We make rehabilitation equipment and sell it from a catalogue to clinics and gait laboratories.
Our customers want a powered lower limb exoskeleton in which people with weak or paralysed legs can practise standing and walking.

1. We expect to sell 100 a year. We have a machine shop and an assembly room, and outside suppliers for castings, mouldings, composites, sheet metal, printed parts, sewing, heat treatment and electronics.
2. It must fit patients of up to 100 kg who measure 375 to 470 mm from hip to knee, 380 to 470 mm from knee to ankle, and 360 to 440 mm across the hips.
3. It must help them up from a chair without arms, walk them at 2 km/h and sit them down again. Hips are to move from 15 degrees back to 120 forward, and knees from straight to 105. Ankles must give 8 degrees each way and return by themselves.
4. The patient balances on two forearm crutches and can ask for a step from one of them. A therapist walks behind, sets the exercise from a hand control, and may pull back with 400 N.
5. If power fails or someone presses stop, the knees must not give way.
6. It must run for 1 hour on 48 V batteries, which staff change without tools.
7. Patients arrive by wheelchair, so each leg must move at least 50 degrees aside for getting in.
8. Batteries and crutches included, it should weigh no more than 26.2 kg.
9. At every setting it must pass between parallel bars 650 mm apart.
10. It is used indoors and wiped with disinfectant. All pads must come off without tools.
11. It must meet IEC 80601-2-78. Fingers must stay out of the moving joints.

## Design

**1. Standing up sets the torque, walking sets the speed**

With its rider, the machine has about 110 kg above the knees, or 1,080 N. As the patient leaves the seat leaning 30 degrees forward, I take that weight to act 240 mm behind the knees: 540 N × 0.24 m = 130 N m per knee. About 80 kg lies above the hips and acts 175 mm ahead of them: 392 N × 0.175 m = 69 N m per hip.

At 2 km/h the knee bends about 50 degrees and straightens in a 0.7 s swing. That peaks at 25 × 2π/0.7 = 224 deg/s, so I design for 240.

**2. Drives that lie along the limb, to pass the bars**

- *Flat motor and strain-wave reducer on each pivot.* For this torque it is some 85 mm deep. The hip's inner face stands 187 mm from the middle and moves out 48 mm, so the width would be 2 × (187 + 48 + 85) = 640 mm. That leaves 5 mm a side between the bars.
- *Knee motors in the back unit, with cables.* These would have to cross an adjustable thigh and a hip that opens sideways.
- *Chosen: a motor in line with a ball screw, beside the limb.* The housing is 36 mm wide. At the widest setting, with the legs straight ahead, the covers measure about 578 mm overall. The thighs can also turn 15 degrees out. The widest part of the knee's motor cover stands 80 mm ahead of the thigh's axis, so with both fully out and at their shortest the width grows to 2 × (205 + 48 + 32 + 80 × sin 15°) = 611 mm. A turn of 30 degrees would make it 650 mm and leave no room.

The knee drive reaches 344 mm above its pivot, so it fits the shortest thigh of 370 mm.

**3. One cartridge for four joints**

A 12 × 3 mm screw moves a carriage on a 10 mm guide rod. Two 115 mm rods pull a 48 mm crank. The rods are bowed to pass the pivot at full flexion.

- Force: 1.5 N m × 2π/0.003 m × 0.9 = 2,830 N peak. The screw is rated at 4.2 kN.
- Knee at 90 degrees: lever 39.1 mm, 111 N m peak and 33 rated.
- Hip at 120 degrees: lever 29.4 mm, 83 N m against the 69 needed.
- Speed: 4.19 rad/s × 48.2 mm / 3 mm = 67 rev/s, or 4,040 rpm. The motor gives 4,500 at 48 V, but only about 4,500 × 39/48 = 3,660 when the 13 cells are nearly empty at 3 V each. So the knee motors must be wound to reach 4,040 there, which takes more current.

The knee falls short of 130 N m. Crutches and therapist must carry about 15 percent of the weight, some 160 N. So the two knee motors must give 1.5 × 130/111 × 1.1 = 1.93 N m peak, a tenth of it in reserve, which adds mass, takes their boards and plugs from 16 to 21 A, or about 23 with the faster winding, and adds 29 percent to the loads on thigh tubes and cuffs. They must not be longer, or the drive meets the hip at the shortest thigh; whether such motors fit the covers is to be checked.

The pivots run in needle bearings on hardened 20 mm pins, and a pair of angular contact bearings takes the screw's thrust.

**4. Knees that lock without power**

A 2 N m power-off brake sits on each knee and hip motor. It holds 2 × 2π/0.003 = 4,190 N at the screw. The knee's smallest lever, 30.7 mm at full flexion, still gives 129 N m; at 90 degrees it is 164. The stop button has two contacts: one opens the drive supply, the other releases the brakes to close even if a sinking patient keeps the supply alive. Hips without brakes would save 0.4 kg but leave the trunk to crutches and therapist, and a patient who folds there can fall. The hip brakes hold 4,190 × 0.0212 = 89 N m at full extension, where the lever is smallest, against 69. With hips and knees locked the patient can't be seated after a power failure, so the therapist needs a switch that frees the hips from a small battery of its own; its circuit, its battery and their place have to be worked out.

**5. Fitting the body and letting it in**

- Thigh and shank telescope and clamp at any length: 370 to 475 mm and 375 to 475 mm. At full length 62 and 63 mm of tube still overlap. Rows of pin holes would allow only steps.
- The inner tubes are 42CrMo4. The thigh tube, 22 mm outside and 17 inside, sees about 180 MPa at its keyway under 111 N m. Steel bends a third as much as aluminium of that size.
- The hips slide in a beam and give 354 to 450 mm between the pads.
- A hinge below each hip opens 60 degrees. Its sprung latch grips a wedge without play and must be pulled, so a knock only seats it. The leg opens only with the hip slide fully out, so at narrower settings the therapist must first loosen its two clamps and draw it out. Plain screws would need a key for that, so the clamps have hand levers with 63 mm arms; their grip is to be tested.

**6. Cuffs, feet and ankles**

The shin cuff sits 123 mm below the knee, so it takes 111/0.123 = 900 N as the patient leaves the seat. Near 40 degrees of bend the drive could give 2,830 × 0.048 = 136 N m, or 1,100 N at the cuff, so the control holds the knee to 111 N m there, which takes 1.5 × 39.1/48 = 1.22 N m from the motor. The thigh cuff takes about 475 N. Both are rolled aluminium sheet, which needs no mould.

The ankle lever stands between two 94 N/mm die springs, 27 mm below the pivot. At 10 degrees they return 2 × 94 × 4.7 × 0.027 = 24 N m. Pins inside the springs end the travel.

The 8 mm foot plate must carry patient and machine on one toe. With 1,262 N at 103 mm from the bracket, a section 104 mm wide sees 117 MPa.

**7. Back unit, power and cables**

A milled aluminium tub holds the boards and carries beam, batteries and handle. Two 5 Ah packs drop into docks under turn buttons. Braking energy goes into two 15 ohm resistors on the tub's walls: 2 × 58²/15 = 450 W.

One braided cable per drive ends in a keyed plug. The leg's cable passes the abduction hinge in guides and hangs in a loop beside the knee. A thin lead goes on to the foot's force sensors.

**8. Making 100 a year**

- Housings, cranks, shin and foot brackets, and foot plates: milled 7075-T6. Tub, beam and handle: milled 6061-T6. There are no tools to pay off, and each piece is shaped for few set-ups.
- Pins: turned 16MnCr5, case-hardened and ground.
- Panels, cuffs and rods: laser-cut, then rolled or reamed where needed.
- Covers: sintered PA12. Moulds for so many shapes don't suit this volume.
- Pads and straps: laser-cut foam and fabric, sewn.
- Bought: motors, screws, bearings, brakes, encoders, cells, clamping levers, buckles and crutches.

**9. Order of assembly**

1. Build and run each drive cartridge on the bench.
2. Hang rods and crank on it, and close the housing halves; at the knee, the thigh's sleeve and tube go in before the second half.
3. Add shank, ankle, foot, hinge yoke and cuffs to each knee.
4. Fit beam, back plate, boards and docks to the tub.
5. Slide in the hips and clamp them, hang each leg on its hinge pin, and secure the pin with a circlip.
6. Lay and plug in the cables, then close the covers.
7. Add handle, hand control, batteries, harness and cushions.

For service, the outer motor covers come off without opening the linkage.

**10. Check against the brief**

1. 100 a year: met by the processes chosen. Cost: not costed.
2. Fit: met, 370 to 475, 375 to 475 and 354 to 450 mm. The 100 kg load is to be tested on the whole machine.
3. Ranges: met; hip −20 to 135, knee 0 to 120, ankle 10 each way. Standing up: missed with these motors, to be tested with stronger ones; the knees give 111 of the 130 N m that a 100 kg patient needs, so crutches and therapist must help. 2 km/h: missed on nearly empty packs until the knee motors are wound faster, otherwise to be tested. Sitting down: not shown; friction helps there, so the knees hold 1.5 × 2π/0.003/0.9 × 0.0391 = 137 N m against 130, too close for an estimated load, and this too needs the stronger motors and a test. Hip torque drops to 60 N m at full extension.
4. Step button and hand control: met. 400 N on the handle: to be tested.
5. Knees lock: met by calculation for a patient at rest on both feet, 164 N m at 90 degrees against 130. Catching a moving knee or a folding trunk: to be tested. Seating the patient after a power failure: missed until the therapist can free the hips.
6. Run time: to be tested. Walking may draw 8 A, and the hip brakes add 0.3 A. With 4 Ah cells the packs would last 8/8.3 = 0.96 h; with 5 Ah cells it is 10/8.3 = 1.2 h. Battery change without tools: met.
7. Leg aside: met with the hip slides fully out, 60 degrees; missed at narrower settings until their hand levers are loosened and the slide is drawn out.
8. Mass: missed. I estimate 29.3 kg, or 30.5 with crutches. Hinges, tubes and brackets sized for 100 kg are the cause. Stronger knee motors will add to it; no cheap change saves over 4 kg, so will the buyer accept that?
9. Bars: met by calculation. With the legs straight ahead it measures about 578 mm at the widest, and with the widest hips, the shortest thighs and both thighs turned fully out about 611 mm, which leaves 19 mm a side.
10. Pads: met for legs, hips and back cushions; missed for the shoulder pads, which are sewn in, and for the back pad under the cushions, which is bolted on. The first need hook-and-loop tape, with a backing and an edging of their own that follow the strap's curve, still to be worked out; the second fasteners that open by hand, lie flat under the cushions and still hold the harness, to be tested. Disinfectant: not shown; the pads' covers are coated nylon, but the leg straps' loop lining can't be wiped clean, which is also what fastens them, so they need a smooth lining with buckles or must come off by hand for washing, and all finishes are to be tested with the clinics' disinfectants.
11. Standard and finger safety: to be tested.

The foot plate's tip may also bend about 4 mm under full load, an estimate to be tested.

The model below doesn't yet have the stronger and faster knee motors with their boards and plugs, the switch that frees the hips, shoulder and back pads that come off by hand, or leg straps that can be disinfected. All of them must be in before it is released.

design.py (build123d, millimetres) builds the pieces and their assembly, and ends with product, the parts list, where each made piece names the folder of its shop programs. Part 1 of 6:

FILE: design.py
"""Gait training exoskeleton: a back unit and two legs with driven hips and knees and sprung ankles."""
import functools
import math

from build123d import *


# ---- Skeleton
HIP_X, HIP_Z = 205, 925  # middle of the hip pivot
DROP = 77  # hip pivot to abduction hinge
CANT = 4.5  # the latched legs slope inward
THIGH, SHANK = 358, 400  # abduction hinge to knee, knee to ankle
KNEE_BACK = 12  # the knee pivot lies behind the thigh tube
KNEE_LEAN, HIP_LEAN = 6, 35  # the drives lean away from the upright
HIP_RANGE, KNEE_RANGE, ANKLE_RANGE = (-20, 135), (0, 120), (-10, 10)
ABDUCTION_RANGE, ROTATION_RANGE, LATCH_SWING = (-2, 60), (-5, 15), 14  # thighs turned 30 degrees out would leave no room between the parallel bars
WIDTH_RANGE, THIGH_RANGE, SHANK_RANGE = (0, 48), (-65, 40), (-25, 75)

# ---- Drive, the same at hips and knees: x from the pivot to the screw, y along the screw, z along the pivot
SCREW_X, GUIDE_X, FRONT = 60, 79, 90
CORE, SIDE = 14, 18  # half widths, inside and outside the housing
TAIL, TAIL_TOP, HEAD, TOP = 23, 32, 188, 209  # ends of the spine
SCREW_D, LEAD, SCREW_END = 12, 3, 50
MOTOR_TORQUE, SCREW_EFFICIENCY, SEATED = (0.45, 1.5), 0.9, 90  # N m, rated and peak
CRANK_R, ROD_L, ROD_T, ROD_GAP = 48, 115, 5, 8.2
KNEE_CRANK, HIP_CRANK = 35, 30  # crank angles in standing
HUB_R, EYE_R, WEB, BOSS = 17, 10.5, 7.5, 8  # crank
PIN_D, PIN_END, NEEDLE_D, BUSH_D, GUIDE_D, GUIDE_L = 10, 8, 14, 12, 10, 185  # the ISO 3547 bushes sit in H7 bores
CRANK_PIN = PIN_END, PIN_D, ROD_GAP, ROD_GAP + ROD_T  # diameters of its ends and middle; how far its shoulders and ends lie from the middle
PIVOT_BEARING, THRUST_BEARING = (20, 26, 10), (10, 26, 8)  # HK2010, 7000
PIVOT_CAP = 34, 2.5  # diameter and thickness
THRUST_Y, NUT_SEAT, NUT_THREAD, KNEE_STOP = 191, 21.5, 18, 10
MAGNET_SEAT, HOLDER_SEAT, PIVOT_COLLAR, PIVOT_END, PIVOT_BORE = (6.1, 3), (14, 5), (24.5, 1.5), 17.5, 11  # diameter and depth
HOLDER_D = HOLDER_SEAT[0] - 0.05  # leaves room for the glue
NOSE_R = 24  # the housing round the pivot
BOSS_RELIEF, HIP_OVERRUN = (-4, 3), 3  # the hip's bosses and case stand back from the rods, so that the buffer ends the stroke
SLOT_TOP = 22.5  # the case's front wall comes down to the crank's hub
CASE_R, CASE_WALL, SLOT_END, HORN_T, HORN_SWEEP = 62, 2.3, -17, 4.5, 90  # the case round the hip's linkage, and the horn of the crank that shuts its slot
MOTOR_D, MOTOR_L, SHAFT_D, SPIGOT_D = 50, 58, 8, 22
LOCK_NUT_H, COUPLING_L, SHAFT_KEY = 4, 24, (2, 4.8, 8)  # the DIN 6885 keys: width, reach from the axis, length
MOUNT_H, MOUNT_FLANGE, MOUNT_WAIST, MOUNT_GAP = 29, 5, 28, 0.3
REAR_D, ENCODER_L, BRAKE_L, SOCKET_R, SOCKET_Z, MOTOR_OUTLET = 46, 9, 24, 21, 4.5, (0, 28.1, -11)
REAR_KEY, BRAKE_HUB = (3, 18), (14, 9)  # start and length of the key under the encoder wheel and the brake's hub; the hub's diameter and length
MOTOR_Y = TOP + MOUNT_H
MOUNT_SCREWS = [(x, y) for x in (-14, 14) for y in (-10, 10)]
MOTOR_SCREWS = [(x, y) for x in (-7, 7) for y in (-18.2, 18.2)]
REAR_SCREWS = [(-19, 0), (19, 0)]
HEAD_SCREWS, HEAD_DOWEL, TAIL_SCREW = [(37, 201), (36.5, 172)], (37, 187), (GUIDE_X, 27.5)
GUARD_SCREW, COVER_SCREW, CROWN_SCREW = (74, 18), (83, 196), (87.5, 308)
CLIP_AT, CLIP_REACH, CABLE_D = {"knee": (52, 170), "hip": (63, 170)}, 11, 10  # the cable clip's screw
SENSOR_TURN, SENSOR_HOLES, SENSOR_LIFT = 50, [(27, -8), (27, 8)], 2  # joint encoder board
DUCT_X, DUCT_SCREWS, LEAD_D = 44, [(34, 72), (34, 145)], 3
GUARD_R, SHIELD_R, SHIELD_SCREWS = 63.5, 60.5, [(4, -44), (27, -2)]
GUARD_RIM_END, GUARD_CHEEK_END = -66, -99  # the angles at which the guard's rim and its cheeks end
SHIELD_HORN_T, SHIELD_HORN_END = 7, 52  # the shield's horn between the rods, and the angle at which it ends
COVER_ROWS = [(17, 156), (26, 182), (31, 213), (32, 245), (32, 284), (31, 313), (27.5, 331), (18, 342), (0, 344)]  # radius, height
COVER_ROOM = [(15, 156), (24, 182), (29, 212), (30, 245), (30, 290), (28.9, 313), (25.7, 330), (17, 340), (0, 342)]
SNOUT_Y, VENT_Y, VENT_PITCH, VENT_W = 158, 227, 9.5, 3

# ---- Thigh and shank: x forward, y up from the knee pivot
SLEEVE_LOW, SLEEVE_TOP, SLEEVE_ROW = 48, 205, 29
SLEEVE_REAR, APRON_END = -3, 23.5  # the rear wall goes on down as an apron over the crank's hub
SLEEVE_SCREWS, SLEEVE_DOWELS, GUIDE_SCREWS = (57, 88, 118, 186), (71, 148), (88, 118)
THIGH_KEY, THIGH_CLAMPS, CLAMP_SUNK = 165, [(-5, 182), (-5, 196)], 3
SLEEVE_BEVEL, SLEEVE_SLIT = 17.5, 1  # from the thigh tube's axis to the bevel on the patient's side, and outward to the slit's middle
THIGH_D, THIGH_BORE, THIGH_BORE_DEEP, THIGH_END, JOURNAL_D, COLLAR_R = 22, 17, 155, -255, 20, 1.5
SAW_W, SLEEVE_SAW, COLLAR_SAW, BRACKET_SAW = 2, (80, -29, 182), (63, -39, 0), (63, 0, 38)  # slits: the saw's diameter and where its middle stops
GUIDE_AT, GUIDE_SPAN = (18, 31), (72, 200)  # the tube that the leg cable slides in
KEY_W, KEY_DEEP, KEY_OUT, TICK_PITCH, TICK_W, TICK_DEEP = 4.1, 1.6, 10.5, 10, 1.2, 0.3
THIGH_TRAVEL, SHANK_SLIT = (-THIGH_RANGE[1], -THIGH_RANGE[0]), (3.2, 36)
SOCKET_TOP, SOCKET_END, SOCKET_DEEP, SOCKET_PIN = -62, -100, 32, -80
SHANK_D, SHANK_END, LOWER_D, LOWER_BORE, LOWER_TOP = 24, -258, 19, 14, -120
SHANK_RELIEF = 19.5, -170  # the bore under the shin bracket, and its lower end
COLLAR_H, COLLAR_KEY, COLLAR_CLAMPS = 30, 24, [(-20, 7.5), (-20, 22.5)]
BRACKET_Y, BRACKET_CLAMPS, BRACKET_SLOPE = -123, [(22, -7), (22, 7)], 5
BRACKET_TAPER = (-17, 14), (-83, 14 - 66 * math.tan(math.radians(BRACKET_SLOPE)))
CUFF_X, CUFF_FRONT, CUFF_HALF, CUFF_SCREWS, CUFF_RECESS, CUFF_BLOCK = -87, -70, 61, (-8, 8), (8, 1.5), 22

# ---- Abduction yoke: x outward, y up from the hinge
YOKE_IN, YOKE_OUT, YOKE_END, YOKE_HALF, FORK_FLOOR, YOKE_BORE = -23, 15, -81, 22.5, -38, 40
TONGUE, TONGUE_R, SHOULDER, FORK = 13, 12, 19, 14.05
HINGE_HEAD, HINGE_GROOVE, HINGE_END = (14, 1.5), (9.6, 1.1), 2 * YOKE_HALF + 3  # diameter and width; the groove is for a DIN 471 circlip 10 x 1
STUB, STUB_TAPER, STUB_GRIP = (6, 23.5), 3, 3.5  # the wedge under the tongue: half width and reach, its angle, and how deep the latch takes it
STOP_R, STOP_D, LATCH_HUB = 16, 5, (9.4, 1)  # the hub's diameter and fillet
LATCH_AT, LATCH_PIN, LATCH_HALF, LATCH_SPRING = (22, -20.5), 6, 8, (-17.2, -51, -27.5)  # the spring's line and its two seats
TURN_Y, TURN_FLAT, TURN_W, FLAT_TURN = -55, 6, 5.2, sum(ROTATION_RANGE) / 2  # the flat that limits thigh rotation
PLATE_SCREWS, PLATE_WALL, PLATE_NECK = [(across, y) for across in (-14, 14) for y in (-45, -73)], 6, 44
RING_Y, LOCK_Y, LOCK_D, LOCK_L = -32, -64, 6, 52  # the lock pin passes through both walls and the thigh tube

# ---- Ankle: x forward, y up from the pivot
ANKLE_ARM, ANKLE_ROOM, ANKLE_SIDE, ANKLE_END, ANKLE_MOUTH, LID_EDGE = 27, 10.5, 17, 67, 14, 3
ANKLE_BUSH, ANKLE_SEAT, ANKLE_HUB = (12, 14, 7), 14, ANKLE_ROOM - 1.05  # the bush is ISO 3547, flanged
ANKLE_PIN = ANKLE_BUSH[0], ANKLE_SEAT, ANKLE_HUB, ANKLE_SIDE - 1
ANKLE_SCREWS, ANKLE_DOWELS = [(-24, 7), (24, 7), (-35, -9), (35, -9)], [(-24, -8), (24, -8)]
CONE, CONE_SEAT, CONE_PIN = [(18, 26), (18, 36), (12.5, 82)], 44, 60  # radius, height
SPRING_D, SPRING_L, SEAT_T, SEAT_L, TIP, TIP_CROWN = 20, 46, 2, 6, 6, 20  # ISO 10243 die spring 20 x 51

# ---- Left foot: x from the robot's middle, y back from the ankle
SOLE_T, MAT_T, PLATE_T, BRACKET_T, BRACKET_W, TREAD_T, HEEL_T = 4, 3, 8, 7, 84, 8, 2
TOE_ROOT, TOE_SLOPE, LEDGE_X, LEDGE_T = -46, 1.6, 126, 5  # the plate thins toward the toe, and under the foot box
LIP = 22, 28, 16  # the bracket's upstand on the inner side: its two faces and its height
PLATE_TOP = SOLE_T + MAT_T + PLATE_T
FOOT_SCREWS = [(x, y) for x in (45, 99) for y in (-11, 11)]  # well behind the bracket's edge, where the plate bends most
HEEL_X, HEEL_SCREWS = 68, (52, 64)
FOOT_BOX, FOOT_BOX_SCREWS, FOOT_BOARD_HOLES, FOOT_LEAD, FOOT_LEAD_D = (144, 0), [(0, -49), (12, 49)], [(0, -4), (0, 8)], -33, 9

# ---- Back unit: x to the robot's right, y up, z to the rear
BACK_Y, BACK_Z = 136, 1025
FRAME_HALF, FRAME_H, FRAME_D, FRAME_WALL, FRAME_FLOOR, FRAME_FOOT = 88, 415, 50, 4, 3, 12
BOARD_Z, BOARD_T, PANEL_T, PANEL_SEAM, BACK_T = 8, 1.6, 2, 172, 2
DRIVE_BOARD, DRIVE_HOLES, DRIVE_X, DRIVE_ROWS = (68, 80), (56, 68), 38, {"hip": 85, "knee": 172}
POWER_BOARD, POWER_HOLES, POWER_Y = (132, 80), (120, 68), 262
MAIN_BOARD, MAIN_HOLES, MAIN_Y = (112, 74), (100, 62), 355
both = lambda spots: [(side * x, y) for x, y in spots for side in (-1, 1)]
HANDLE_LOW, HANDLE_HIGH = 240, 384
VENT_SCREWS, PANEL_SCREWS, HANDLE_SCREWS = both([(76, 6), (81, 162)]), both([(81, 405)]), both([(81, HANDLE_LOW), (81, HANDLE_HIGH)])
LAP_SCREWS = both([(34, PANEL_SEAM + 5)])
BACK_SCREWS, BEAM_FACE_SCREWS = both([(81, 173), (81, 388)]), both([(40, -55), (118, -55), (118, -5)])
CLINCH = {3: (4.2, 6.3, 1.5)}  # clinch nuts: hole, outside, height
LUG_BOLTS, WALL_BOLTS, BEAM_BOLTS = both([(81, 85), (81, 345)]) + [(0, 403)], both([(81, HANDLE_LOW)]), both([(98, -5)])  # the harness is bolted to lugs in the tub, to its walls and to the beam
PAD_BOLTS, LUG_H, PAD_SLEEVE = LUG_BOLTS + WALL_BOLTS + BEAM_BOLTS, 12, 3  # the sleeves let the washers squeeze the back pad by a quarter
HOOD_SCREWS, HOOD_H, HOOD_PORT, SERVICE_FLAP = both([(44, 345)]), 24, (66, 325, 10), (37, 351, 55, 368)
PORT_WALL, PORT_NOSE, PLUG_L = 8, 4, 24  # the two sockets in the electronics cover
CAP_SCREWS, CAP_H, STOP_AT, LATCH_X = (-62, 62), 26, (28, 25), 80
OUTLETS, OUTLET_Z, OUTLET_NOSE, DRIVE_PLUG_L, BATTERY_PORT = {"hip": 30, "knee": 56}, 34, 4, 28, (82, 26)
RESISTOR_AT, RESISTOR_L, RESISTOR_BASE, RESISTOR_HOLES = (320, 30), 50, 2.5, [(-19.85, -10.7), (19.85, 10.7)]  # 50 W aluminium case
BEAM_HALF, BEAM_H, BEAM_D, BEAM_FLANGE = 130, 60, 31, 10
BEAM_SCREWS, BEAM_DOWELS = both([(x, z) for x in (22, 62) for z in (13, 42)]), both([(42, 25.5)])  # x and z
BAR_H, BAR_T, SLIDE_SCREWS, SLIDE_HOLES, SLIDE_RING, RING_H = 40, 20, (20, 60), (40, 86, 118), (177, 100), 10
HIP_BOLTS, HIP_DOWEL = [(54, 0), (84, -11), (84, 11)], (70, 0)  # behind the hip pivot, above the slide's middle
BATTERY_X, BATTERY_Y, BATTERY_W, BATTERY_D, BATTERY_H = 128, 100, 78, 48, 315
DOCK_LOW, DOCK_SCREWS, LID_SCREWS = 70, (-24, 24), [(x, y) for x in (-31, 23) for y in (-18.5, 18.5)]
STUD_Y, STUD_OFF, STUD_DROP = 366, 17, 14  # the stud stands beside the cells, and the battery drops so far on it
CELL, CELL_PITCH, CELLS_Y, HOLDER, CELLS_SPAN, CELL_PAD_T = (21.2, 70.6), 21.5, -2, (30, 36, 12), (24, BATTERY_H - 5.5), 4  # the 21700 cells; their holders' inner and outer faces and half width
CELL_PLAY, RIB_T = 0.2, 1.6
HANDLE_Z, HANDLE_T, HANDLE_EDGE, POST_D, CRADLE_SCREWS = 103, 14, 5, 14, both([(52, HANDLE_HIGH)])
PAD_TILT, PAD_AT, PAD_SPLIT, PAD_T, KEY_BOARD_Z = 40, (HANDLE_HIGH + 26, HANDLE_Z + 15), 12, 24, 10  # hand controller
DISPLAY_X, DISPLAY, MAGNETS = -22, (86, 29), (-30, 30)
KEY_X, KEY_PITCH, STEP_KEY_X, SWITCH_H, KEY_TRAVEL = 49, 12.5, 79, 5, 0.25
KEYS = {"Enter key": [(0, 0, 0)], "Arrow key": [(0, 1, 0), (0, -1, 180)], "Side key": [(1, 0, 0), (-1, 0, 180)], "Menu key": [(-1, -1, 0)]}
SWITCH_SPOTS = [(KEY_X + a * KEY_PITCH, b * KEY_PITCH) for keys in KEYS.values() for a, b, _ in keys] + [(STEP_KEY_X, 0)]
CORD_END, GLAND_SEATS, GLAND_L = (-91, 0, 7), (-99, -93), 26  # the cord's gland bears outside the wall, and its nut inside
WINDOW_T, WINDOW_LAP, WINDOW_Z, DISPLAY_CASE, DISPLAY_LIFT = 1.5, 2.5, PAD_T - 1.8, (46, 18), 3.4
KEY_MAT_T, KEY_MAT_Z, GASKET_T, GASKET_GAP = 0.5, KEY_BOARD_Z + BOARD_T + SWITCH_H, 1.5, 1
BOARD_RESTS = [(-60, -14), (-20, 15), (29, -14)]  # posts under the display's frame
CORD_WAY, CORD_TURNS, CORD_R = [(-158, 388, 121), (-172, 313, 112), (-169, 228, 101), (-143, 186, 90), (-116, 222, 79), (-120, 298, 68)], 60, 6
PAD_SCREWS, KEY_BOARD_HOLES = [(-80, -17), (-80, 17), (70, -21), (70, 21)], [(-60, 13), (29, 14), (66, -11)]

# ---- Harness, as it lies on the wearer
BASE_T, CUSHION_T, STRAP_T, WEB_T, FLAP_T, HIP_PAD_T, LOOP_R = 4, 20, 8, 1.5, 4, 5, 2.75
BASE_Y = BACK_Y - BACK_T - BASE_T
HEM_W, HEM_T, SEAM, SACRAL_PITCH, LUMBAR_X, LUMBAR_PITCH = 5, 0.8, 2, 86, 73.5, 41  # the tape on the padded edges, and the cushions' quilted panels
CLOTH_T, CUSHION_EDGE, PAD_EDGE = 0.5, 3, 1  # the pads' wipe-clean covers, and the room round the foam for their seams
TAPE_W, TAPE_L, TAPE_T = 16, 40, 1.5  # each half of the hook-and-loop strips on which the pads come off
FOAM_LIFT = 2 * TAPE_T + CLOTH_T
HIP_TAPES, SHIN_TAPES, THIGH_TAPES = [(42, 0, 90), (14, 26, 0)], (34, -44), [(0, 0, -60), (0, 8, -125), (2, 18, -135)]  # x, y and turn; heights; flat, run and height
CUSHION_TAPES = {"Spine": [(0, 55, 0), (0, 190, 0), (0, 325, 0)], "Sacral": [(0, -40, 0), (0, 12, 0)], "Lumbar": [(0, 53, 90), (0, 114, 90)], "Side": [(96, 195, 0), (88, 305, 0)]}
SLEEVE_NUT, STRAP_EYES = (5.4, 6, 12, 1), (-12, 12)  # two sleeve nuts anchor each leg strap: barrel and head, diameter and length
SHOULDER_PATH = [(BASE_Y - 4, 1385), (BASE_Y - 4, 1445, 35), (15, 1500, 95), (-100, 1455, 60), (-100, 1290, 150), (-48, 1205)]
SHOULDER_LAYERS = 3, STRAP_T - 3, CLOTH_T
WRAP_PATH = [(160, 45), (160, -116, 112), (-160, -116, 112), (-160, 45)]
CHEST_Z, CHEST_X, BUCKLE_X, WRAP_ROWS, WRAP_LAP = 1396, 92, 38, (1102, 1046), 90
WRAP_ENDS = {(1, 1): (-8, 1001), (-1, 1): (2, 1034), (1, 0): (-58, 1058), (-1, 0): (32, 1088)}  # the ring pull of each side and row, from the lowest layer up
THIGH_PATH = [(-21, 0), (-21, -36, 40), (-68, -98, 57), (-155, -96, 50), (-182, -15, 70), (-170, 66, 50), (-90, 92, 55), (-21, 46, 40)]
THIGH_STRAP, SHIN_STRAP, THIGH_TIP, SHIN_TIP = 30, 25, 12, 20  # the straps' half widths, and the radii at their free ends
THIGH_ANCHOR, THIGH_ROOT = (14, -125), 20  # where the thigh strap is screwed on, and how far its root reaches past the screws
SHELL_T, SHELL_TRIM, SHELL_EYE, SHIN_PAD_T, THIGH_PAD_T = 3, 10, 7, 8, 6  # the shin straps' screws stand SHELL_EYE from the shell's edge
SHIN_PATH = [(CUFF_HALF, -37.5, 22), (30, CUFF_FRONT + 1.5, 44), (-30, CUFF_FRONT + 1.5, 44), (-CUFF_HALF, -37.5, 22)]  # a shallow shell; only the straps go round the calf
SHIN_ROWS, SIDE_WEBBING_X, LIFTER_X, KEEPER_L = (37, -39), 155, 101, 18
WEB_PLY = 2.2  # from layer to layer of a folded webbing
LADDER_BARS = (0, -12)  # a ladder buckle's two round bars: for the webbing, and for the tab that holds it
BRACKET_TOP = PLATE_TOP + BRACKET_T
inboard = lambda gap, z: (HIP_X - gap / math.cos(math.radians(CANT)) - (HIP_Z - DROP - z) * math.tan(math.radians(CANT)), z)  # a point at height z, so far inside the sloping leg
BINDING_STRAP, BUCKLE_AT, BUCKLE_BASE, LADDER_EYE, TOOTH = 45, 10, 3, 42, (3.5, 1.2)  # the ladder strap's teeth: pitch and height
BINDING_SIDE, BINDING_SCREW, BINDING_ROW, CLAMP_T = ANKLE_SIDE + BRACKET_T + FLAP_T / 2, 10, (-16, 16), 2
BINDING_PATH = [(LIP[0] - FLAP_T / 2, BRACKET_TOP - 2), (LIP[0] - FLAP_T / 2, 92, 45), (66, 134, 36), (*inboard(BINDING_SIDE, 98), 30), inboard(BINDING_SIDE, 45)]
CRUTCHES = {1: ((310, -120, 892), (498, -388, 7), (-0.5, -1, 0)), -1: ((-295, -120, 902), (-580, -370, 8), (0.62, -1, 0))}  # grip's root, tip, the way the grip points
CRUTCH_GRIP = Rot(0, -19, 0) * Plane.YZ.location
CRUTCH_ARM, CUFF_PIVOT, GRIP_END, POD_L, POD_LEAD, POD_SEAM = Rot(0, -12, 0), 216, 122, 56, 36, 26

# ---- Threads and screws; all but the clamp and adjusting screws are set with medium threadlocker, and so is the ball nut
PITCH = {2.5: 0.45, 3: 0.5, 4: 0.7, 5: 0.8, 6: 1, 8: 1.25, 18: 1}
CLEAR = {3: 3.4, 4: 4.5, 5: 5.5, 6: 6.6, 8: 9}
LEAD_IN, PRESS, BEARING_PRESS = 0.5, 0.03, 0.02  # a hole is so much smaller than the pin, bush or bearing that is pressed into it
SLIP = 0.02  # and so much larger than a dowel that slips into it
QUENCH_R = 0.5  # the least fillet on a hardened piece
LOW = (Align.CENTER, Align.CENTER, Align.MIN)
CUT, KEEP = Mode.SUBTRACT, Mode.INTERSECT
X, Y, Z = Vector(1, 0, 0), Vector(0, 1, 0), Vector(0, 0, 1)


# ======== Sketches and features

def turned(point, angle):
    """A point turned about the origin; a radius after it stays."""
    v = Vector(*point[:2]).rotate(Axis.Z, angle)
    return (v.X, v.Y, *point[2:])


def facing(at, way):
    """A place whose z points along way."""
    return Plane(at, z_dir=way).location


def corner(before, point, after):
    """Start, middle and end of the arc that rounds a corner, and the angle it turns through."""
    a, p, b = (Vector(*q[:2]) for q in (before, point, after))
    r, u, v = point[2] if len(point) > 2 else 0, (p - a).normalized(), (b - p).normalized()
    turn = math.atan2(u.cross(v).Z, u.dot(v))
    back = r * math.tan(abs(turn) / 2)
    return p - u * back, p + (v - u).normalized() * (r / math.cos(turn / 2) - r) if back > 1e-6 else None, p + v * back, turn


def closed(arcs):
    edges = []
    for (start, middle, end), following in zip(arcs, arcs[1:] + arcs[:1]):
        if middle is not None:
            edges.append(Edge.make_three_point_arc(start, middle, end))
        if (following[0] - end).length > 1e-6:
            edges.append(Edge.make_line(end, following[0]))
    return Face(Wire(edges))


def outline(points):
    """A face through corners (x, y) or (x, y, radius)."""
    return closed([corner(points[k - 1], p, points[(k + 1) % len(points)])[:3] for k, p in enumerate(points)])


def belt(circles):
    """A face inside a belt laid anticlockwise round circles (x, y, radius); a negative radius is a hollow."""
    ways = [math.atan2(b[1] - a[1], b[0] - a[0]) - math.acos(round((a[2] - b[2]) / math.dist(a[:2], b[:2]), 12)) for a, b in zip(circles, circles[1:] + circles[:1])]
    arcs = []
    for k, (x, y, r) in enumerate(circles):
        sweep_angle = (ways[k] - ways[k - 1]) % math.tau - math.tau * (r < 0)
        a, m, b = (Vector(x + r * math.cos(ways[k - 1] + f * sweep_angle), y + r * math.sin(ways[k - 1] + f * sweep_angle)) for f in (0, 0.5, 1))
        arcs.append((a, m if r else None, b))
    return closed(arcs)


def oblong(x0, y0, x1, y1, r=0):
    return outline([(x0, y0, r), (x1, y0, r), (x1, y1, r), (x0, y1, r)])


def symmetric(half):
    """The points of a right half, followed by their mirror images."""
    return half + [(-p[0], *p[1:]) for p in half[::-1] if p[0]]


def disc(d, x=0, y=0):
    return Face(Wire.make_circle(d / 2, Plane((x, y, 0))))


def sector(radius, start, end):
    """A slice of a disc between two angles."""
    return closed([(Vector(), None, Vector()), tuple(Vector(*turned((radius, 0), angle)) for angle in (start, (start + end) / 2, end))])


def slab(face, low, high, mode=Mode.ADD, plane=Plane.XY):
    """Extrudes a sketch between two heights over a plane."""
    extrude(plane.offset(min(low, high)).location * face, abs(high - low), dir=plane.z_dir, mode=mode)


def spun(profile, mode=Mode.ADD):
    """Revolves a profile of (radius, z) about z."""
    revolve(Plane.XZ.location * outline(profile), Axis.Z, mode=mode)


def sink(places, profile):
    """Cuts a hole with a profile of (radius, depth) at each place."""
    tool = Solid.revolve(Plane.XZ.location * outline([(0, 0), *((r, -depth) for r, depth in profile)]), 360, Axis.Z)
    with Locations(*places):
        add(tool, mode=CUT)


def on(spots, z, way=1):
    """Places on a face at height z that looks up (1) or down (-1)."""
    return [facing((x, y, z), Z * way) for x, y in spots]


def drill_point(d, depth):
    return [(d / 2, depth), (0, depth + d / 2 * math.tan(math.radians(20)))]


def drilled(places, d, depth):
    sink(places, [(d / 2, 0), (d / 2, depth), (0, depth)])


def seated(places, d, depth, point=False):
    """A bore that fits, with its lead-in."""
    pilot = round(d - 0.2, 1)
    sink(places, [(d / 2 + LEAD_IN, 0), (d / 2, LEAD_IN), (d / 2, depth), *([(pilot / 2, depth), *drill_point(pilot, depth + 0.6)] if point else [(0, depth)])])


def tapped(places, d, depth):
    """A blind thread, drilled three pitches deeper."""
    core = round(d - PITCH[d], 1)
    sink(places, [(d / 2, 0), (d / 2, depth), (core / 2, depth), *drill_point(core, depth + 3 * PITCH[d])])


def countersunk(places, d, depth):
    sink(places, [(1.13 * d, 0), (CLEAR[d] / 2, 1.13 * d - CLEAR[d] / 2), (CLEAR[d] / 2, depth), (0, depth)])


def counterbored(places, d, depth, head, sunk):
    sink(places, [(head / 2, 0), (head / 2, sunk), (d / 2, sunk), (d / 2, depth), (0, depth)])


def mirrored(part, plane=Plane.XY):
    with BuildPart() as other:
        add(part)
        mirror(about=plane, mode=Mode.REPLACE)
    return other.part


def flat(face, thickness, holes=(), d=0):
    """A piece cut from sheet."""
    with BuildPart() as sheet:
        slab(face, 0, thickness)
        if holes:
            drilled(on(holes, thickness), d, thickness)
    return sheet.part


def ring(bore, outside, length):
    return flat(disc(outside), length, [(0, 0)], bore)


def round_part(profile):
    with BuildPart() as part:
        spun(profile)
    return part.part


def stretches(path):
    """The flats and bends along a path with rounded corners: start, heading, distance so far, length, turn, radius."""
    out, at, run = [], Vector(*path[0][:2]), 0
    for k in range(1, len(path)):
        start, _, end, turn = corner(*path[k - 1:k + 2]) if k < len(path) - 1 else (Vector(*path[k][:2]), None, None, 0)
        heading = (start - at).normalized()
        out.append((at, heading, run, (start - at).length, 0, 0))
        run += (start - at).length
        if turn:
            out.append((start, heading, run, abs(turn) * path[k][2], math.degrees(turn), path[k][2]))
            run += abs(turn) * path[k][2]
        at = end
    return out


def length_of(path):
    return sum(s[3] for s in stretches(path))


def beside(path, gap):
    """The path that runs gap to the left of another."""
    out = []
    for k, p in enumerate(path):
        u, v = ((Vector(*path[j + 1][:2]) - Vector(*path[j][:2])).normalized() for j in (max(k - 1, 0), min(k, len(path) - 2)))
        q = Vector(*p[:2]) + Z.cross(u + v) * (gap / (1 + u.dot(v)))
        out.append((q.X, q.Y, *(r - math.copysign(1, u.cross(v).Z) * gap for r in p[2:])))
    return out


def trimmed(path, start, end):
    """A path with so much cut off its first and last flats."""
    a, b = (Vector(*p[:2]) + (Vector(*q[:2]) - Vector(*p[:2])).normalized() * cut for p, q, cut in ((*path[:2], start), (path[-1], path[-2], end)))
    return [(a.X, a.Y), *path[1:-1], (b.X, b.Y)]


def folded(path, thickness, blank, shift=0):
    """A flat blank (x along the path, y upward) bent along a path; the middle of its thickness lies shift to the right of the path."""
    with BuildPart() as sheet:
        for start, heading, run, length, turn, radius in stretches(path):
            plane = Plane(start, x_dir=heading, z_dir=heading.cross(Z))
            if not turn:
                for face in (blank & oblong(run, -2000, run + length, 2000)).faces():
                    slab(Pos(-run, 0) * face, shift - thickness / 2, shift + thickness / 2, plane=plane)
                continue
            axis, count = Axis(start + Z.cross(heading) * math.copysign(radius, turn), Z), 4 + int(abs(turn) / 12)
            spans = [sorted(v.Y for v in (blank & Edge.make_line((s, -2000), (s, 2000))).vertices()) for s in (run + length * k / count for k in range(count + 1))]
            cuts = [plane.location * Wire.make_polygon([(0, span[i], shift + side * thickness / 2) for i, side in ((0, -1), (0, 1), (-1, 1), (-1, -1))]) for span in spans]
            if all(abs(span[i] - spans[0][i]) < 1e-6 for span in spans for i in (0, -1)):
                add(Solid.revolve(Face(cuts[0]), abs(turn), axis if turn > 0 else -axis))
            else:
                add(Solid.make_loft([cut.rotate(axis, turn * k / count) for k, cut in enumerate(cuts)]))
    return sheet.part


def webbing(path, low, high, thickness=WEB_T, r=0):
    """Path, thickness and blank of a straight strap."""
    return path, thickness, oblong(0, low, length_of(path), high, r)


def band(line, half):
    """A blank of even height about a line of (distance, height)."""
    return outline([(s, z - half, *r) for s, z, *r in line] + [(s, z + half, *r) for s, z, *r in line[::-1]])


def hem(path, lift, edge, inward):
    """Path, thickness and blank of the tape along a strap's edge. lift: from the strap's middle to the face that it lies on, leftward."""
    lying = beside(path, lift + math.copysign(HEM_T / 2, lift))
    along = lambda s: sum(b[3] * min(1, max(0, (s - a[2]) / a[3])) for a, b in zip(stretches(path), stretches(lying)))
    start, end = along(edge[0][0]), along(edge[-1][0])
    return trimmed(lying, start, length_of(lying) - end), HEM_T, band([(along(s) - start, z + inward * HEM_W / 2, *r) for s, z, *r in edge], HEM_W / 2)


def shrunk(face, by):
    return Face(face.outer_wire().offset_2d(-by))


def flat_hem(face):
    """The tape round a flat pad."""
    return flat(face - shrunk(face, HEM_W), HEM_T)


def cushion_foam(face, thickness, edge=CUSHION_EDGE):
    return flat(shrunk(face, edge), thickness)


def cushion_backing(face, *_):
    """Closes a cover from behind, and carries the loop tapes"""
    return flat(face, CLOTH_T)


def cushion_body(face, thickness, edge=CUSHION_EDGE, room=False):
    """A flat pad's outer shape, or the room in its cover."""
    with BuildPart() as body:
        slab(shrunk(face, CLOTH_T) if room else face, 0, thickness + CLOTH_T * (not room))
        fillet(body.edges().group_by(Axis.Z)[-1], edge - CLOTH_T * room)
    return body.part


def cushion_cover(*sizes):
    """Coated nylon over a flat pad's face and edges."""
    outside, room = cushion_body(*sizes), cushion_body(*sizes, room=True)
    with BuildPart() as cover:
        add(outside)
        add(room, mode=CUT)
    return cover.part


def cuff_edging(path, thickness, blank):
    """The tape that is sewn round a curved pad, from its cover to its backing. The patient is to the right of the path."""
    outside = folded(path, thickness + 2 * CLOTH_T, blank, CLOTH_T)
    rooms = [folded(path, thickness + CLOTH_T + 2, shrunk(blank, CLOTH_T), CLOTH_T / 2 - 1), folded(path, thickness + 3, shrunk(blank, HEM_W))]
    with BuildPart() as edging:
        add(outside)
        for room in rooms:
            add(room, mode=CUT)
    return edging.part


def inside_edging(path, thickness, blank):
    return path, thickness, shrunk(blank, PAD_EDGE)


# ======== Drive cartridge

def make_drive_spine():
    """Front wall of a drive, with the thrust bearings' seat at its head and the guide rod's seats."""
    with BuildPart() as spine:
        slab(outline([(70, TAIL, 1), (85.5, TAIL), (FRONT, 31), (FRONT, TOP), (30, TOP), (30, 165, 4), (43, 165, 4), (43, HEAD, 3.5), (86.8, HEAD, 3.2), (86.8, TAIL_TOP, 3.2), (70, TAIL_TOP, 1)]), -CORE, CORE)
        seated([facing((SCREW_X, TOP, 0), Y)], THRUST_BEARING[1], TOP - THRUST_Y)
        drilled([facing((SCREW_X, THRUST_Y, 0), Y)], 20, THRUST_Y - HEAD)
        drilled([facing((GUIDE_X, TOP, 0), Y)], GUIDE_D, TOP - HEAD + 3)
        seated([facing((GUIDE_X, TAIL, 0), -Y)], GUIDE_D - PRESS, TAIL_TOP - TAIL + 3)
        drilled(on([HEAD_DOWEL], CORE), 6 - PRESS, 2 * CORE)
        tapped([facing((SCREW_X + x, TOP, z), Y) for x, z in MOUNT_SCREWS], 3, 8.5)
        for side in (1, -1):
            tapped(on(HEAD_SCREWS, side * CORE, side), 4, 10)
            tapped(on([TAIL_SCREW], side * CORE, side), 3, 5.5)
    return spine.part


def make_nut_carriage():
    """Holds the ball nut, slides on the guide rod and carries the rods on two trunnions"""
    with BuildPart() as carriage:
        slab(oblong(-12, -8, 26.3, NUT_SEAT, 2), -BOSS, BOSS)
        slab(outline([(-12, 10.5, 1), (12, 10.5, 1), (12, NUT_SEAT), (-12, NUT_SEAT, 2)]), -13, 13)
        slab(disc(PIN_D - 0.04), -13, 13)
        chamfer(carriage.edges().group_by(Axis.Z)[0] + carriage.edges().group_by(Axis.Z)[-1], LEAD_IN)
        sink([facing((0, NUT_SEAT, 0), Y)], [(NUT_THREAD / 2, 0), (NUT_THREAD / 2, 7.5), (8.5, 7.5), (8.5, 9.2), (6.4, 9.2), (6.4, NUT_SEAT + 8), (0, NUT_SEAT + 8)])
        seated([facing((GUIDE_X - SCREW_X, NUT_SEAT, 0), Y)], BUSH_D, NUT_SEAT + 8)
    return carriage.part


ROD_EYES = {(0, 0): PIN_END - PRESS, (ROD_L, 0): BUSH_D}


def rod_outline():
    return belt([(0, 0, 8.5), (43, 44.5, 60), (ROD_L, 0, 9), (43, 37, -40)])


def make_connecting_rod():
    """Bowed to pass the pivot at full flexion"""
    with BuildPart() as rod:
        slab(rod_outline(), 0, ROD_T)
        for eye, d in ROD_EYES.items():
            seated(on([eye], ROD_T) + on([eye], 0, -1), d, ROD_T)
    return rod.part


def stepped_pin_profile(end_d, middle_d, shoulder, end):
    """One half, from its end to the middle."""
    return [(end_d / 2 - LEAD_IN, end), (end_d / 2, end - LEAD_IN), (end_d / 2, shoulder), (middle_d / 2, shoulder), (middle_d / 2, 0)]


def stepped_pin(*sizes):
    half = [(0, sizes[-1]), *stepped_pin_profile(*sizes)[:-1]]
    return round_part(half + [(r, -z) for r, z in half[::-1]])


def make_crank_pin():
    """The needles run on its middle; the rods are pressed home against its shoulders"""
    return stepped_pin(*CRANK_PIN)


def motor_mount_profile():
    bore, pilot, rim, waist = SPIGOT_D / 2, THRUST_BEARING[1] / 2 - 0.02, MOTOR_D / 2, MOUNT_WAIST / 2
    return [(bore, -2), (pilot - LEAD_IN, -2), (pilot, LEAD_IN - 2), (pilot, MOUNT_GAP), (rim, MOUNT_GAP), (rim, MOUNT_FLANGE), (waist, MOUNT_FLANGE), (waist, MOUNT_H - MOUNT_FLANGE),
            (rim, MOUNT_H - MOUNT_FLANGE), (rim, MOUNT_H), (bore + LEAD_IN, MOUNT_H), (bore, MOUNT_H - LEAD_IN)]


def make_motor_mount():
    """Centres the motor. Its flange stands off the spine, so the screws clamp the thrust bearings through the pilot at any ring width"""
    with BuildPart() as mount:
        spun(motor_mount_profile())
        drilled(on(MOUNT_SCREWS, MOUNT_FLANGE), CLEAR[3], MOUNT_FLANGE)
        drilled(on(MOTOR_SCREWS, MOUNT_H), CLEAR[4], MOUNT_FLANGE)
        drilled(on(MOUNT_SCREWS, MOUNT_H), 6, MOUNT_FLANGE)  # ways for the driver
        drilled(on(MOTOR_SCREWS, MOUNT_FLANGE), 7.5, MOUNT_FLANGE)
        drilled([facing((MOUNT_WAIST / 2, 0, 16), X)], 15, 8)  # reaches the coupling's screws
    return mount.part


def pivot_pin_profile():
    r, collar, seat = PIVOT_BEARING[0] / 2 + 0.005, PIVOT_COLLAR[0] / 2, BOSS - PIVOT_COLLAR[1]
    return [(r - LEAD_IN, -PIVOT_END), (r, LEAD_IN - PIVOT_END), (r, seat, QUENCH_R), (collar, seat), (collar, BOSS), (r, BOSS, QUENCH_R), (r, PIVOT_END - LEAD_IN), (r - LEAD_IN, PIVOT_END)]


def make_pivot_pin():
    """20 k5, hardened, pressed through the crank up to its collar; either end takes the magnet holder."""
    with BuildPart() as pin:
        spun([(PIVOT_BORE / 2, -PIVOT_END), *pivot_pin_profile(), (PIVOT_BORE / 2, PIVOT_END)])
        seated(on([(0, 0)], PIVOT_END) + on([(0, 0)], -PIVOT_END, -1), *HOLDER_SEAT)
    return pin.part


def make_magnet_holder():
    """Keeps 4 mm of aluminium between the encoder magnet's poles and the steel pin"""
    with BuildPart() as holder:
        slab(disc(HOLDER_D), -HOLDER_SEAT[1], 0)
        drilled(on([(0, 0)], 0), *MAGNET_SEAT)
    return holder.part


def buffer_outline(bore):
    return oblong(-8.5, -7.5, 4, 7.5, 2) - disc(bore)


def make_lower_buffer():
    return flat(buffer_outline(GUIDE_D), 2)


def make_knee_stop():
    """Lies round the guide rod under the buffer, and stops the carriage a degree past full flexion"""
    return flat(buffer_outline(GUIDE_D + 0.3), KNEE_STOP)


def make_upper_buffer():
    return ring(15, 26, 3)


# ======== Drive housings and covers

def in_knee(*point):
    """A point of the thigh, in the knee drive's coordinates."""
    return turned(point, KNEE_LEAN)


def stop_spot(joint):
    """The dowel that the crank's arm meets at full extension."""
    return turned((34, 16.65), KNEE_CRANK - KNEE_RANGE[0] if joint == "knee" else HIP_CRANK - HIP_RANGE[0])


def on_hip(spot):
    """A fixing point of the width slide, in the hip drive's coordinates."""
    return turned((spot[0], BACK_Z - BEAM_H / 2 - HIP_Z + spot[1]), HIP_LEAN)


def hip_case(inset=0):
    """The circles round the pivot and round the whole way of the hip crank's eye."""
    return [(0, 0, NOSE_R - inset), turned((CRANK_R, 0, CASE_R - CRANK_R - inset), HIP_CRANK - HIP_RANGE[1] - HIP_OVERRUN), (0, 0, CASE_R - inset)]


def housing_outline(joint):
    front = [(82, 31, 8), (FRONT - 2, TOP - 2, 2)]
    if joint == "knee":
        return belt([(0, 0, NOSE_R), (62, 15, 9), *front, (14, TOP - 6, 6), in_knee(12, SLEEVE_TOP - 6, 6), in_knee(-24, 52, -30)])
    return belt([*hip_case(), *front, (30, TOP - 8, 8), (32, 92, 40)])


def housing_features(joint):
    """The holes that the halves of both housings have."""
    seated(on([(0, 0)], BOSS + 0.05, -1), PIVOT_BEARING[1] - PRESS, SIDE)
    countersunk(on(HEAD_SCREWS, SIDE), 4, 4)
    countersunk(on([TAIL_SCREW], SIDE), 3, 4)
    seated(on([HEAD_DOWEL], CORE, -1), 6 + SLIP, 4)
    seated(on([stop_spot(joint)], CORE, -1), 8 - BEARING_PRESS, 4)
    drilled(on([COVER_SCREW, CLIP_AT[joint], *DUCT_SCREWS, *(turned(p, SENSOR_TURN) for p in SENSOR_HOLES)], SIDE), 3, 4)  # M3


@functools.cache
def make_knee_housing_a():
    with BuildPart() as half:
        slab(housing_outline("knee"), CORE, SIDE)
        chamfer(half.edges().group_by(Axis.Z)[-1], 1)
        slab(oblong(40, 42, 84, 162, 7), CORE, CORE + 1.5, CUT)
        slab(disc(40), BOSS + 0.05, CORE)
        housing_features("knee")
        drilled(on([GUARD_SCREW], SIDE), 3.4, 4)
        countersunk(on([in_knee(SLEEVE_ROW, y) for y in SLEEVE_SCREWS], SIDE), 4, 4)
        seated(on([in_knee(SLEEVE_ROW, y) for y in SLEEVE_DOWELS], CORE, -1), 6 + SLIP, 4)
    return half.part


def make_knee_housing_b():
    return mirrored(make_knee_housing_a())


@functools.cache
def make_hip_housing_a():
    """Its walls and the block for the three bolts meet the other half in the middle. Eye and rods stay inside; the rim leaves a slot as wide as the crank."""
    rim = (housing_outline("hip") & oblong(-99, -99, 99, TAIL - 0.1)) - belt([*hip_case(CASE_WALL), (60, 26, 10), (10, 60, 10)])
    with BuildPart() as half:
        slab(housing_outline("hip"), 0, SIDE)
        chamfer(half.edges().group_by(Axis.Z)[-1], 1)
        slab(outline([(-70, -70), (100, -70), (100, 220), (29.8, 220), (29.8, 208.9), (9, 132, 7), (30, 126, 6), (44, 98, 6), (36, 80, 8), (-3, 76, 7), (-11, 3), (-70, 3)]), 0, CORE, CUT)
        slab(rim, ROD_GAP, CORE)
        slab(rim & sector(99, SLOT_END, 45), 0, ROD_GAP)
        slab(sector(CASE_R - CASE_WALL, 80, 130) - disc(2 * (CRANK_R + EYE_R - HORN_T - 1.2)), 0, ROD_GAP, CUT)  # the horn's way
        slab(oblong(48, 42, 84, 162, 7), CORE, CORE + 1.5, CUT)
        slab(disc(2 * NOSE_R), BOSS + 0.05, CORE)
        roots = half.edges().filter_by(Axis.Z).filter_by(lambda e: abs(math.hypot(e.center().X, e.center().Y) - NOSE_R) < 0.01).sort_by(Axis.Y)
        fillet([roots[0], roots[-1]], 3.2)
        slab(disc(2 * NOSE_R) - disc(2 * NOSE_R, *BOSS_RELIEF), BOSS, CORE, CUT)  # the rods' way at full flexion
        slab(oblong(-70, 0, 0, SLOT_TOP), 0, BOSS + 0.05, CUT)
        housing_features("hip")
        counterbored(on(map(on_hip, HIP_BOLTS), SIDE), CLEAR[8], SIDE, 14, 8.5)
        seated(on([on_hip(HIP_DOWEL)], 0, -1) + on([on_hip(HIP_DOWEL)], SIDE), 6 + SLIP, SIDE)
    return half.part


def make_hip_housing_b():
    return mirrored(make_hip_housing_a())


@functools.cache
def cover_body(room=False):
    """The motor cover's round body, or the room in it."""
    rows, axis = [Vector(SCREW_X - r, y) for r, y in (COVER_ROOM if room else COVER_ROWS)], Axis((SCREW_X, 0, 0), Y)
    with BuildPart() as body:
        with BuildSketch():
            with BuildLine():
                Spline(*rows[:-1], tangents=((-0.4, 1), (1, 0.35)))
                TangentArc(rows[-2], rows[-1] - X * 7, tangent=(1, 0.35))
                Polyline(rows[-1] - X * 7, rows[-1], (SCREW_X, rows[0].Y), rows[0])
            make_face()
        revolve(axis=axis)
    return body.part.rotate(axis, -90)


def snout(wall):
    """The bulge in which the cable is clipped and branches."""
    with BuildPart() as bulge:
        slab(oblong(37 + wall, 10, 72.5 - wall, 35.5 - wall, 9 - wall), -SNOUT_Y - wall, -258, plane=Plane.XZ)
        slab(outline([(150, 0), (258, 0), (258, 22 - wall), (227, 36 - wall), (150, 36 - wall)]), 0, 100, KEEP, Plane.YZ)
    return bulge.part


@functools.cache
def motor_cover(entry=None):
    """Half of a vented motor cover. The outer half takes the cable in: from below at the knee, from behind at the hip."""
    with BuildPart() as boss:
        slab(disc(7.6, *CROWN_SCREW), 0, 30)
        add(Pos(-0.6, 0, -0.6) * cover_body(), mode=KEEP)
    with BuildPart() as cover:
        slab(outline([(78, 150), (95, 150, 1), (95, 207, 12), (90, 221), (78, 214)]), -20.5, 20.5)
        fillet(cover.edges().group_by(Axis.Z)[-1], 0.9)
        add(cover_body())
        if entry:
            add(snout(0))
            add(snout(2), mode=CUT)
        add(cover_body(True), mode=CUT)
        slab(oblong(0, 100, FRONT + 0.2, TOP + 0.3), -SIDE, SIDE, CUT)
        slab(oblong(0, 100, 120, 400), -50, 0, CUT)
        add(boss.part)
        for k in range(6):
            slab(oblong(20, VENT_Y + k * VENT_PITCH, 100, VENT_Y + k * VENT_PITCH + VENT_W) - oblong(36, 0, 73.5, 251 if entry else 1), 9, 40, CUT)
        for k in range(2):
            slab(oblong(46, 297 + 7 * k, 68, 299.4 + 7 * k, 1.1), 20, 40, CUT)
        if entry == "knee":
            slab(oblong(CLIP_AT[entry][0] + CLIP_REACH - 6.5, 5, CLIP_AT[entry][0] + CLIP_REACH + 6.5, 32, 6), -SNOUT_Y - 6, -150, CUT, Plane.XZ)
        if entry == "hip":
            slab(oblong(CLIP_AT[entry][1] + CLIP_REACH - 8, 5, CLIP_AT[entry][1] + CLIP_REACH + 8, 33, 7), 62, 77.5, CUT, Plane.YZ)
        if entry:
            slab(oblong(DUCT_X - 3.5, 150, DUCT_X + 3.5, SNOUT_Y + 4), SIDE - 1, SIDE + 6, CUT)
            counterbored(on([CROWN_SCREW], 33), 3.2, 33, 5.8, 30)
        else:
            for k in range(4):
                slab(oblong(SCREW_X - 7 - 2 * k, 181 + 8.5 * k, SCREW_X + 7 + 2 * k, 181 + VENT_W + 8.5 * k, 1.4), SIDE + 1, 40, CUT)
            drilled(on([CROWN_SCREW], 0, -1), 2.3, 7.5)
        drilled(on([COVER_SCREW], 30), 6.2, 9.5)
        drilled(on([COVER_SCREW], 21), CLEAR[3], 3)
    return cover.part


def make_motor_cover_inner_a():
    return motor_cover()


def make_motor_cover_inner_b():
    return mirrored(motor_cover())


def make_knee_motor_cover_a():
    return motor_cover("knee")


def make_knee_motor_cover_b():
    return mirrored(motor_cover("knee"))


def make_hip_motor_cover_a():
    return motor_cover("hip")


def make_hip_motor_cover_b():
    return mirrored(motor_cover("hip"))


@functools.cache
def make_encoder_cover_a():
    """Round cap over the pivot, and the duct that takes its wires up to the motor cover."""
    def cap(wall):
        return belt([(0, 0, 22.5 - wall), turned((41, 0, 16.5 - wall), SENSOR_TURN), (DUCT_X - 2, 52, 11 - wall)])

    with BuildPart() as cover:
        slab(cap(0), 0, 10.5)
        fillet(cover.edges().group_by(Axis.Z)[-1], 2.5)
        slab(outline([(DUCT_X - 5.2, 0), (DUCT_X + 5.2, 0), (DUCT_X + 5.2, 7.5, 2.5), (DUCT_X - 5.2, 7.5, 2.5)]), 0.3 - SNOUT_Y, -56, plane=Plane.XZ)
        for x, y in DUCT_SCREWS:
            slab(oblong(x - 4, y - 4, DUCT_X, y + 4, 3), 0, 2.5)
        slab(cap(1.6), 0, 8.9, CUT)
        slab(oblong(DUCT_X - 3.5, 50, DUCT_X + 3.5, SNOUT_Y), 0, 6, CUT)
        slab(Rot(0, 0, SENSOR_TURN) * oblong(-30, -LEAD_D / 2, -15, LEAD_D / 2), 0, LEAD_D, CUT)  # grips the foot cable
        slab(disc(30) - disc(27), 10, 11, CUT)
        drilled(on(DUCT_SCREWS, 2.5), CLEAR[3], 2.5)
    return cover.part


def make_encoder_cover_b():
    return mirrored(make_encoder_cover_a())


def make_pivot_cap():
    """Shuts a pivot's needle bearing on the patient's side; its screws go into the holes that hold the encoder board on the other side."""
    d, top = PIVOT_CAP
    with BuildPart() as cap:
        slab(disc(d), 0, top)
        chamfer(cap.edges().group_by(Axis.Z)[-1], 1)
        slab(belt([(0, 0, 10), *((x, y, 5) for x, y in SENSOR_HOLES)]) - disc(d - 1), 0, top)
        drilled(on([(0, 0)], top), 5, 0.6)
        countersunk(on(SENSOR_HOLES, top), 3, top)
    return cap.part

def make_knee_guard():
    """Closes the housing round the crank; its cheeks lap the shield, and cover the rods at full flexion."""
    cheek = outline([*(turned((r, 0), GUARD_CHEEK_END) for r in (27, 99)), (99, 0), (27, 0)]) & disc(2 * GUARD_R)
    lug = outline([(61.6, -9), (63.5, -3), (68, 8.5), (84.5, TAIL - 0.1), (69.5, TAIL - 0.1), (65, 10), (61.2, -1)])
    with BuildPart() as shell:
        slab(cheek - Face(housing_outline("knee").outer_wire().offset_2d(0.3)), -CORE - 1.6, CORE + 1.6)
        slab(disc(2 * GUARD_R - 4), 0.2 - CORE, CORE - 0.2, CUT)
        slab(sector(99, -180, GUARD_RIM_END) - disc(2 * SHIELD_R - 1), -SIDE, SIDE, CUT)  # the shank's way
        slab(lug, -CORE, CORE)
        drilled(on([GUARD_SCREW], CORE), 2.3, 2 * CORE)
    return shell.part


def crank_features(angle):
    """Hub and eye of a crank whose arm stands at that angle."""
    eye = turned((CRANK_R, 0), angle)
    slab(disc(PIVOT_COLLAR[0]), -BOSS, 0)
    slab(disc(18, *eye), -BOSS, BOSS)
    drilled(on([(0, 0)], BOSS), PIVOT_COLLAR[0] + 0.5, PIVOT_COLLAR[1])
    seated(on([(0, 0)], BOSS - PIVOT_COLLAR[1]), PIVOT_BEARING[0] - PRESS, 2 * BOSS)
    seated(on([eye], BOSS), NEEDLE_D - PRESS, 2 * BOSS)


def make_knee_crank():
    """Top of the shank: crank, pivot hub and the socket for the shank tube."""
    angle = KNEE_CRANK - KNEE_LEAN
    with BuildPart() as crank:
        slab(belt([(0, 0, HUB_R), (-15, SOCKET_TOP, 0), (15, SOCKET_TOP, 0), (27, -54, -12), turned((CRANK_R, 0, EYE_R), angle)]), -WEB, WEB)
        slab(oblong(-15, -15, 15, 15, WEB), -SOCKET_TOP, -SOCKET_END, plane=Plane.XZ)
        crank_features(angle)
        seated([facing((0, SOCKET_END, 0), -Y)], SHANK_D + 0.04, SOCKET_DEEP)
        drilled(on([(0, SOCKET_PIN)], 15), 5 - PRESS, 30)
        drilled(on(SHIELD_SCREWS, WEB), 3, 2 * WEB)  # M3
    return crank.part


def make_knee_shield():
    """Turns with the shank and closes the front of the bent knee; its horn goes round the crank's eye and stays under the guard at full flexion."""
    angle = KNEE_CRANK - KNEE_LEAN
    with BuildPart() as shield:
        slab((disc(2 * SHIELD_R) - disc(45)) & outline([(-15, 0), (-15, -70), (70, -70), (70, 19), (20, 2)]), -12.6, 12.6)
        slab(disc(2 * SHIELD_R - 4) + oblong(-20, -70, 15.4, 0), -WEB, WEB + 0.2, CUT)
        slab(sector(SHIELD_R, 0, angle) - disc(2 * SHIELD_R - 4), -WEB, WEB)
        slab(sector(SHIELD_R, angle, SHIELD_HORN_END) - disc(2 * (SHIELD_R - SHIELD_HORN_T)), -WEB, WEB)
        slab(disc(2 * EYE_R + 0.4, *turned((CRANK_R, 0), angle)), -WEB, WEB, CUT)
        counterbored(on(SHIELD_SCREWS, -12.6, -1), CLEAR[3], 6, 6.2, 2.4)
    return shield.part


def stub_flank(reach, side=1):
    """A point on a flank of the wedge under the hip crank's tongue, from the hinge."""
    return side * (STUB[0] + (STUB[1] - reach) * math.tan(math.radians(STUB_TAPER))), -reach


def beside_stub(radius, gap):
    """The angle from straight down at which a point at that radius lies gap from the wedge."""
    return math.degrees(math.asin((stub_flank(0)[0] * math.cos(math.radians(STUB_TAPER)) + gap) / radius)) - STUB_TAPER


def stop_pin(abduction=CANT):
    """The pin that meets the wedge at full abduction and the crank's shoulder at the other end; as it stands in the yoke, or about the crank."""
    return turned((0, -STOP_R), abduction - ABDUCTION_RANGE[1] - beside_stub(STOP_R, STOP_D / 2))


def make_hip_crank():
    """Crank, pivot hub and the tongue of the abduction hinge. Its round flank and its horn keep the housing's slot shut at every angle."""
    angle, rim, r, ledge = HIP_CRANK - HIP_LEAN, CRANK_R + EYE_R, 3.2, stop_pin(ABDUCTION_RANGE[0])[1] + STOP_D / 2
    root, end = rim - HORN_T - r, -DROP - STUB[1]
    crook = angle + math.degrees(math.acos((HUB_R - EYE_R) / CRANK_R) - math.acos((HUB_R + r) / root))
    side = belt([(-TONGUE, end, 0), (TONGUE, end, 0), (TONGUE + 6, -math.sqrt((rim + 6) ** 2 - (TONGUE + 6) ** 2), -6), (0, 0, rim), turned((rim - HORN_T / 2, 0, HORN_T / 2), angle + HORN_SWEEP),
                 (0, 0, HORN_T - rim), turned((root, 0, -r), crook), (0, 0, HUB_R), (-TONGUE - 20, -50, -20)])
    half = [(*stub_flank(STUB[1]), 0), turned((0, -TONGUE_R - r, -r), beside_stub(TONGUE_R + r, r)), (0, 0, TONGUE_R), (math.sqrt((TONGUE_R + r) ** 2 - (ledge - r) ** 2), ledge - r, -r),
            (SHOULDER - 1.5, ledge + 1.5, 1.5), (WEB + 6.2, DROP - CASE_R, -6.2), (WEB, DROP + rim, 0)]
    with BuildPart() as crank:
        slab(side, -SHOULDER, SHOULDER)
        slab(Pos(0, -DROP) * belt(half + [(-x, y, radius) for x, y, radius in half[::-1]]), -70, 70, KEEP, Plane.ZY)
        crank_features(angle)
        seated([facing((way * TONGUE, -DROP, 0), X * way) for way in (1, -1)], BUSH_D, 2 * TONGUE)
    return crank.part


def hip_pad_sizes():
    return belt([(3, 0, 36), (34, 0, 38)]), HIP_PAD_T, PAD_EDGE


def make_hip_pad():
    return cushion_foam(*hip_pad_sizes())


def make_hip_pad_cover():
    return cushion_cover(*hip_pad_sizes())


def make_hip_pad_backing():
    return cushion_backing(*hip_pad_sizes())


def make_hip_pad_hem():
    return flat_hem(hip_pad_sizes()[0])


# ======== Thigh

def turn_pin():
    """The pin across the thigh tube's flat, which holds the tube in and ends its rotation."""
    half = math.radians(ROTATION_RANGE[1] - ROTATION_RANGE[0]) / 2
    return -JOURNAL_D / 2 * math.cos(math.acos(2 * TURN_FLAT / JOURNAL_D) - half) - STOP_D / 2, TURN_Y
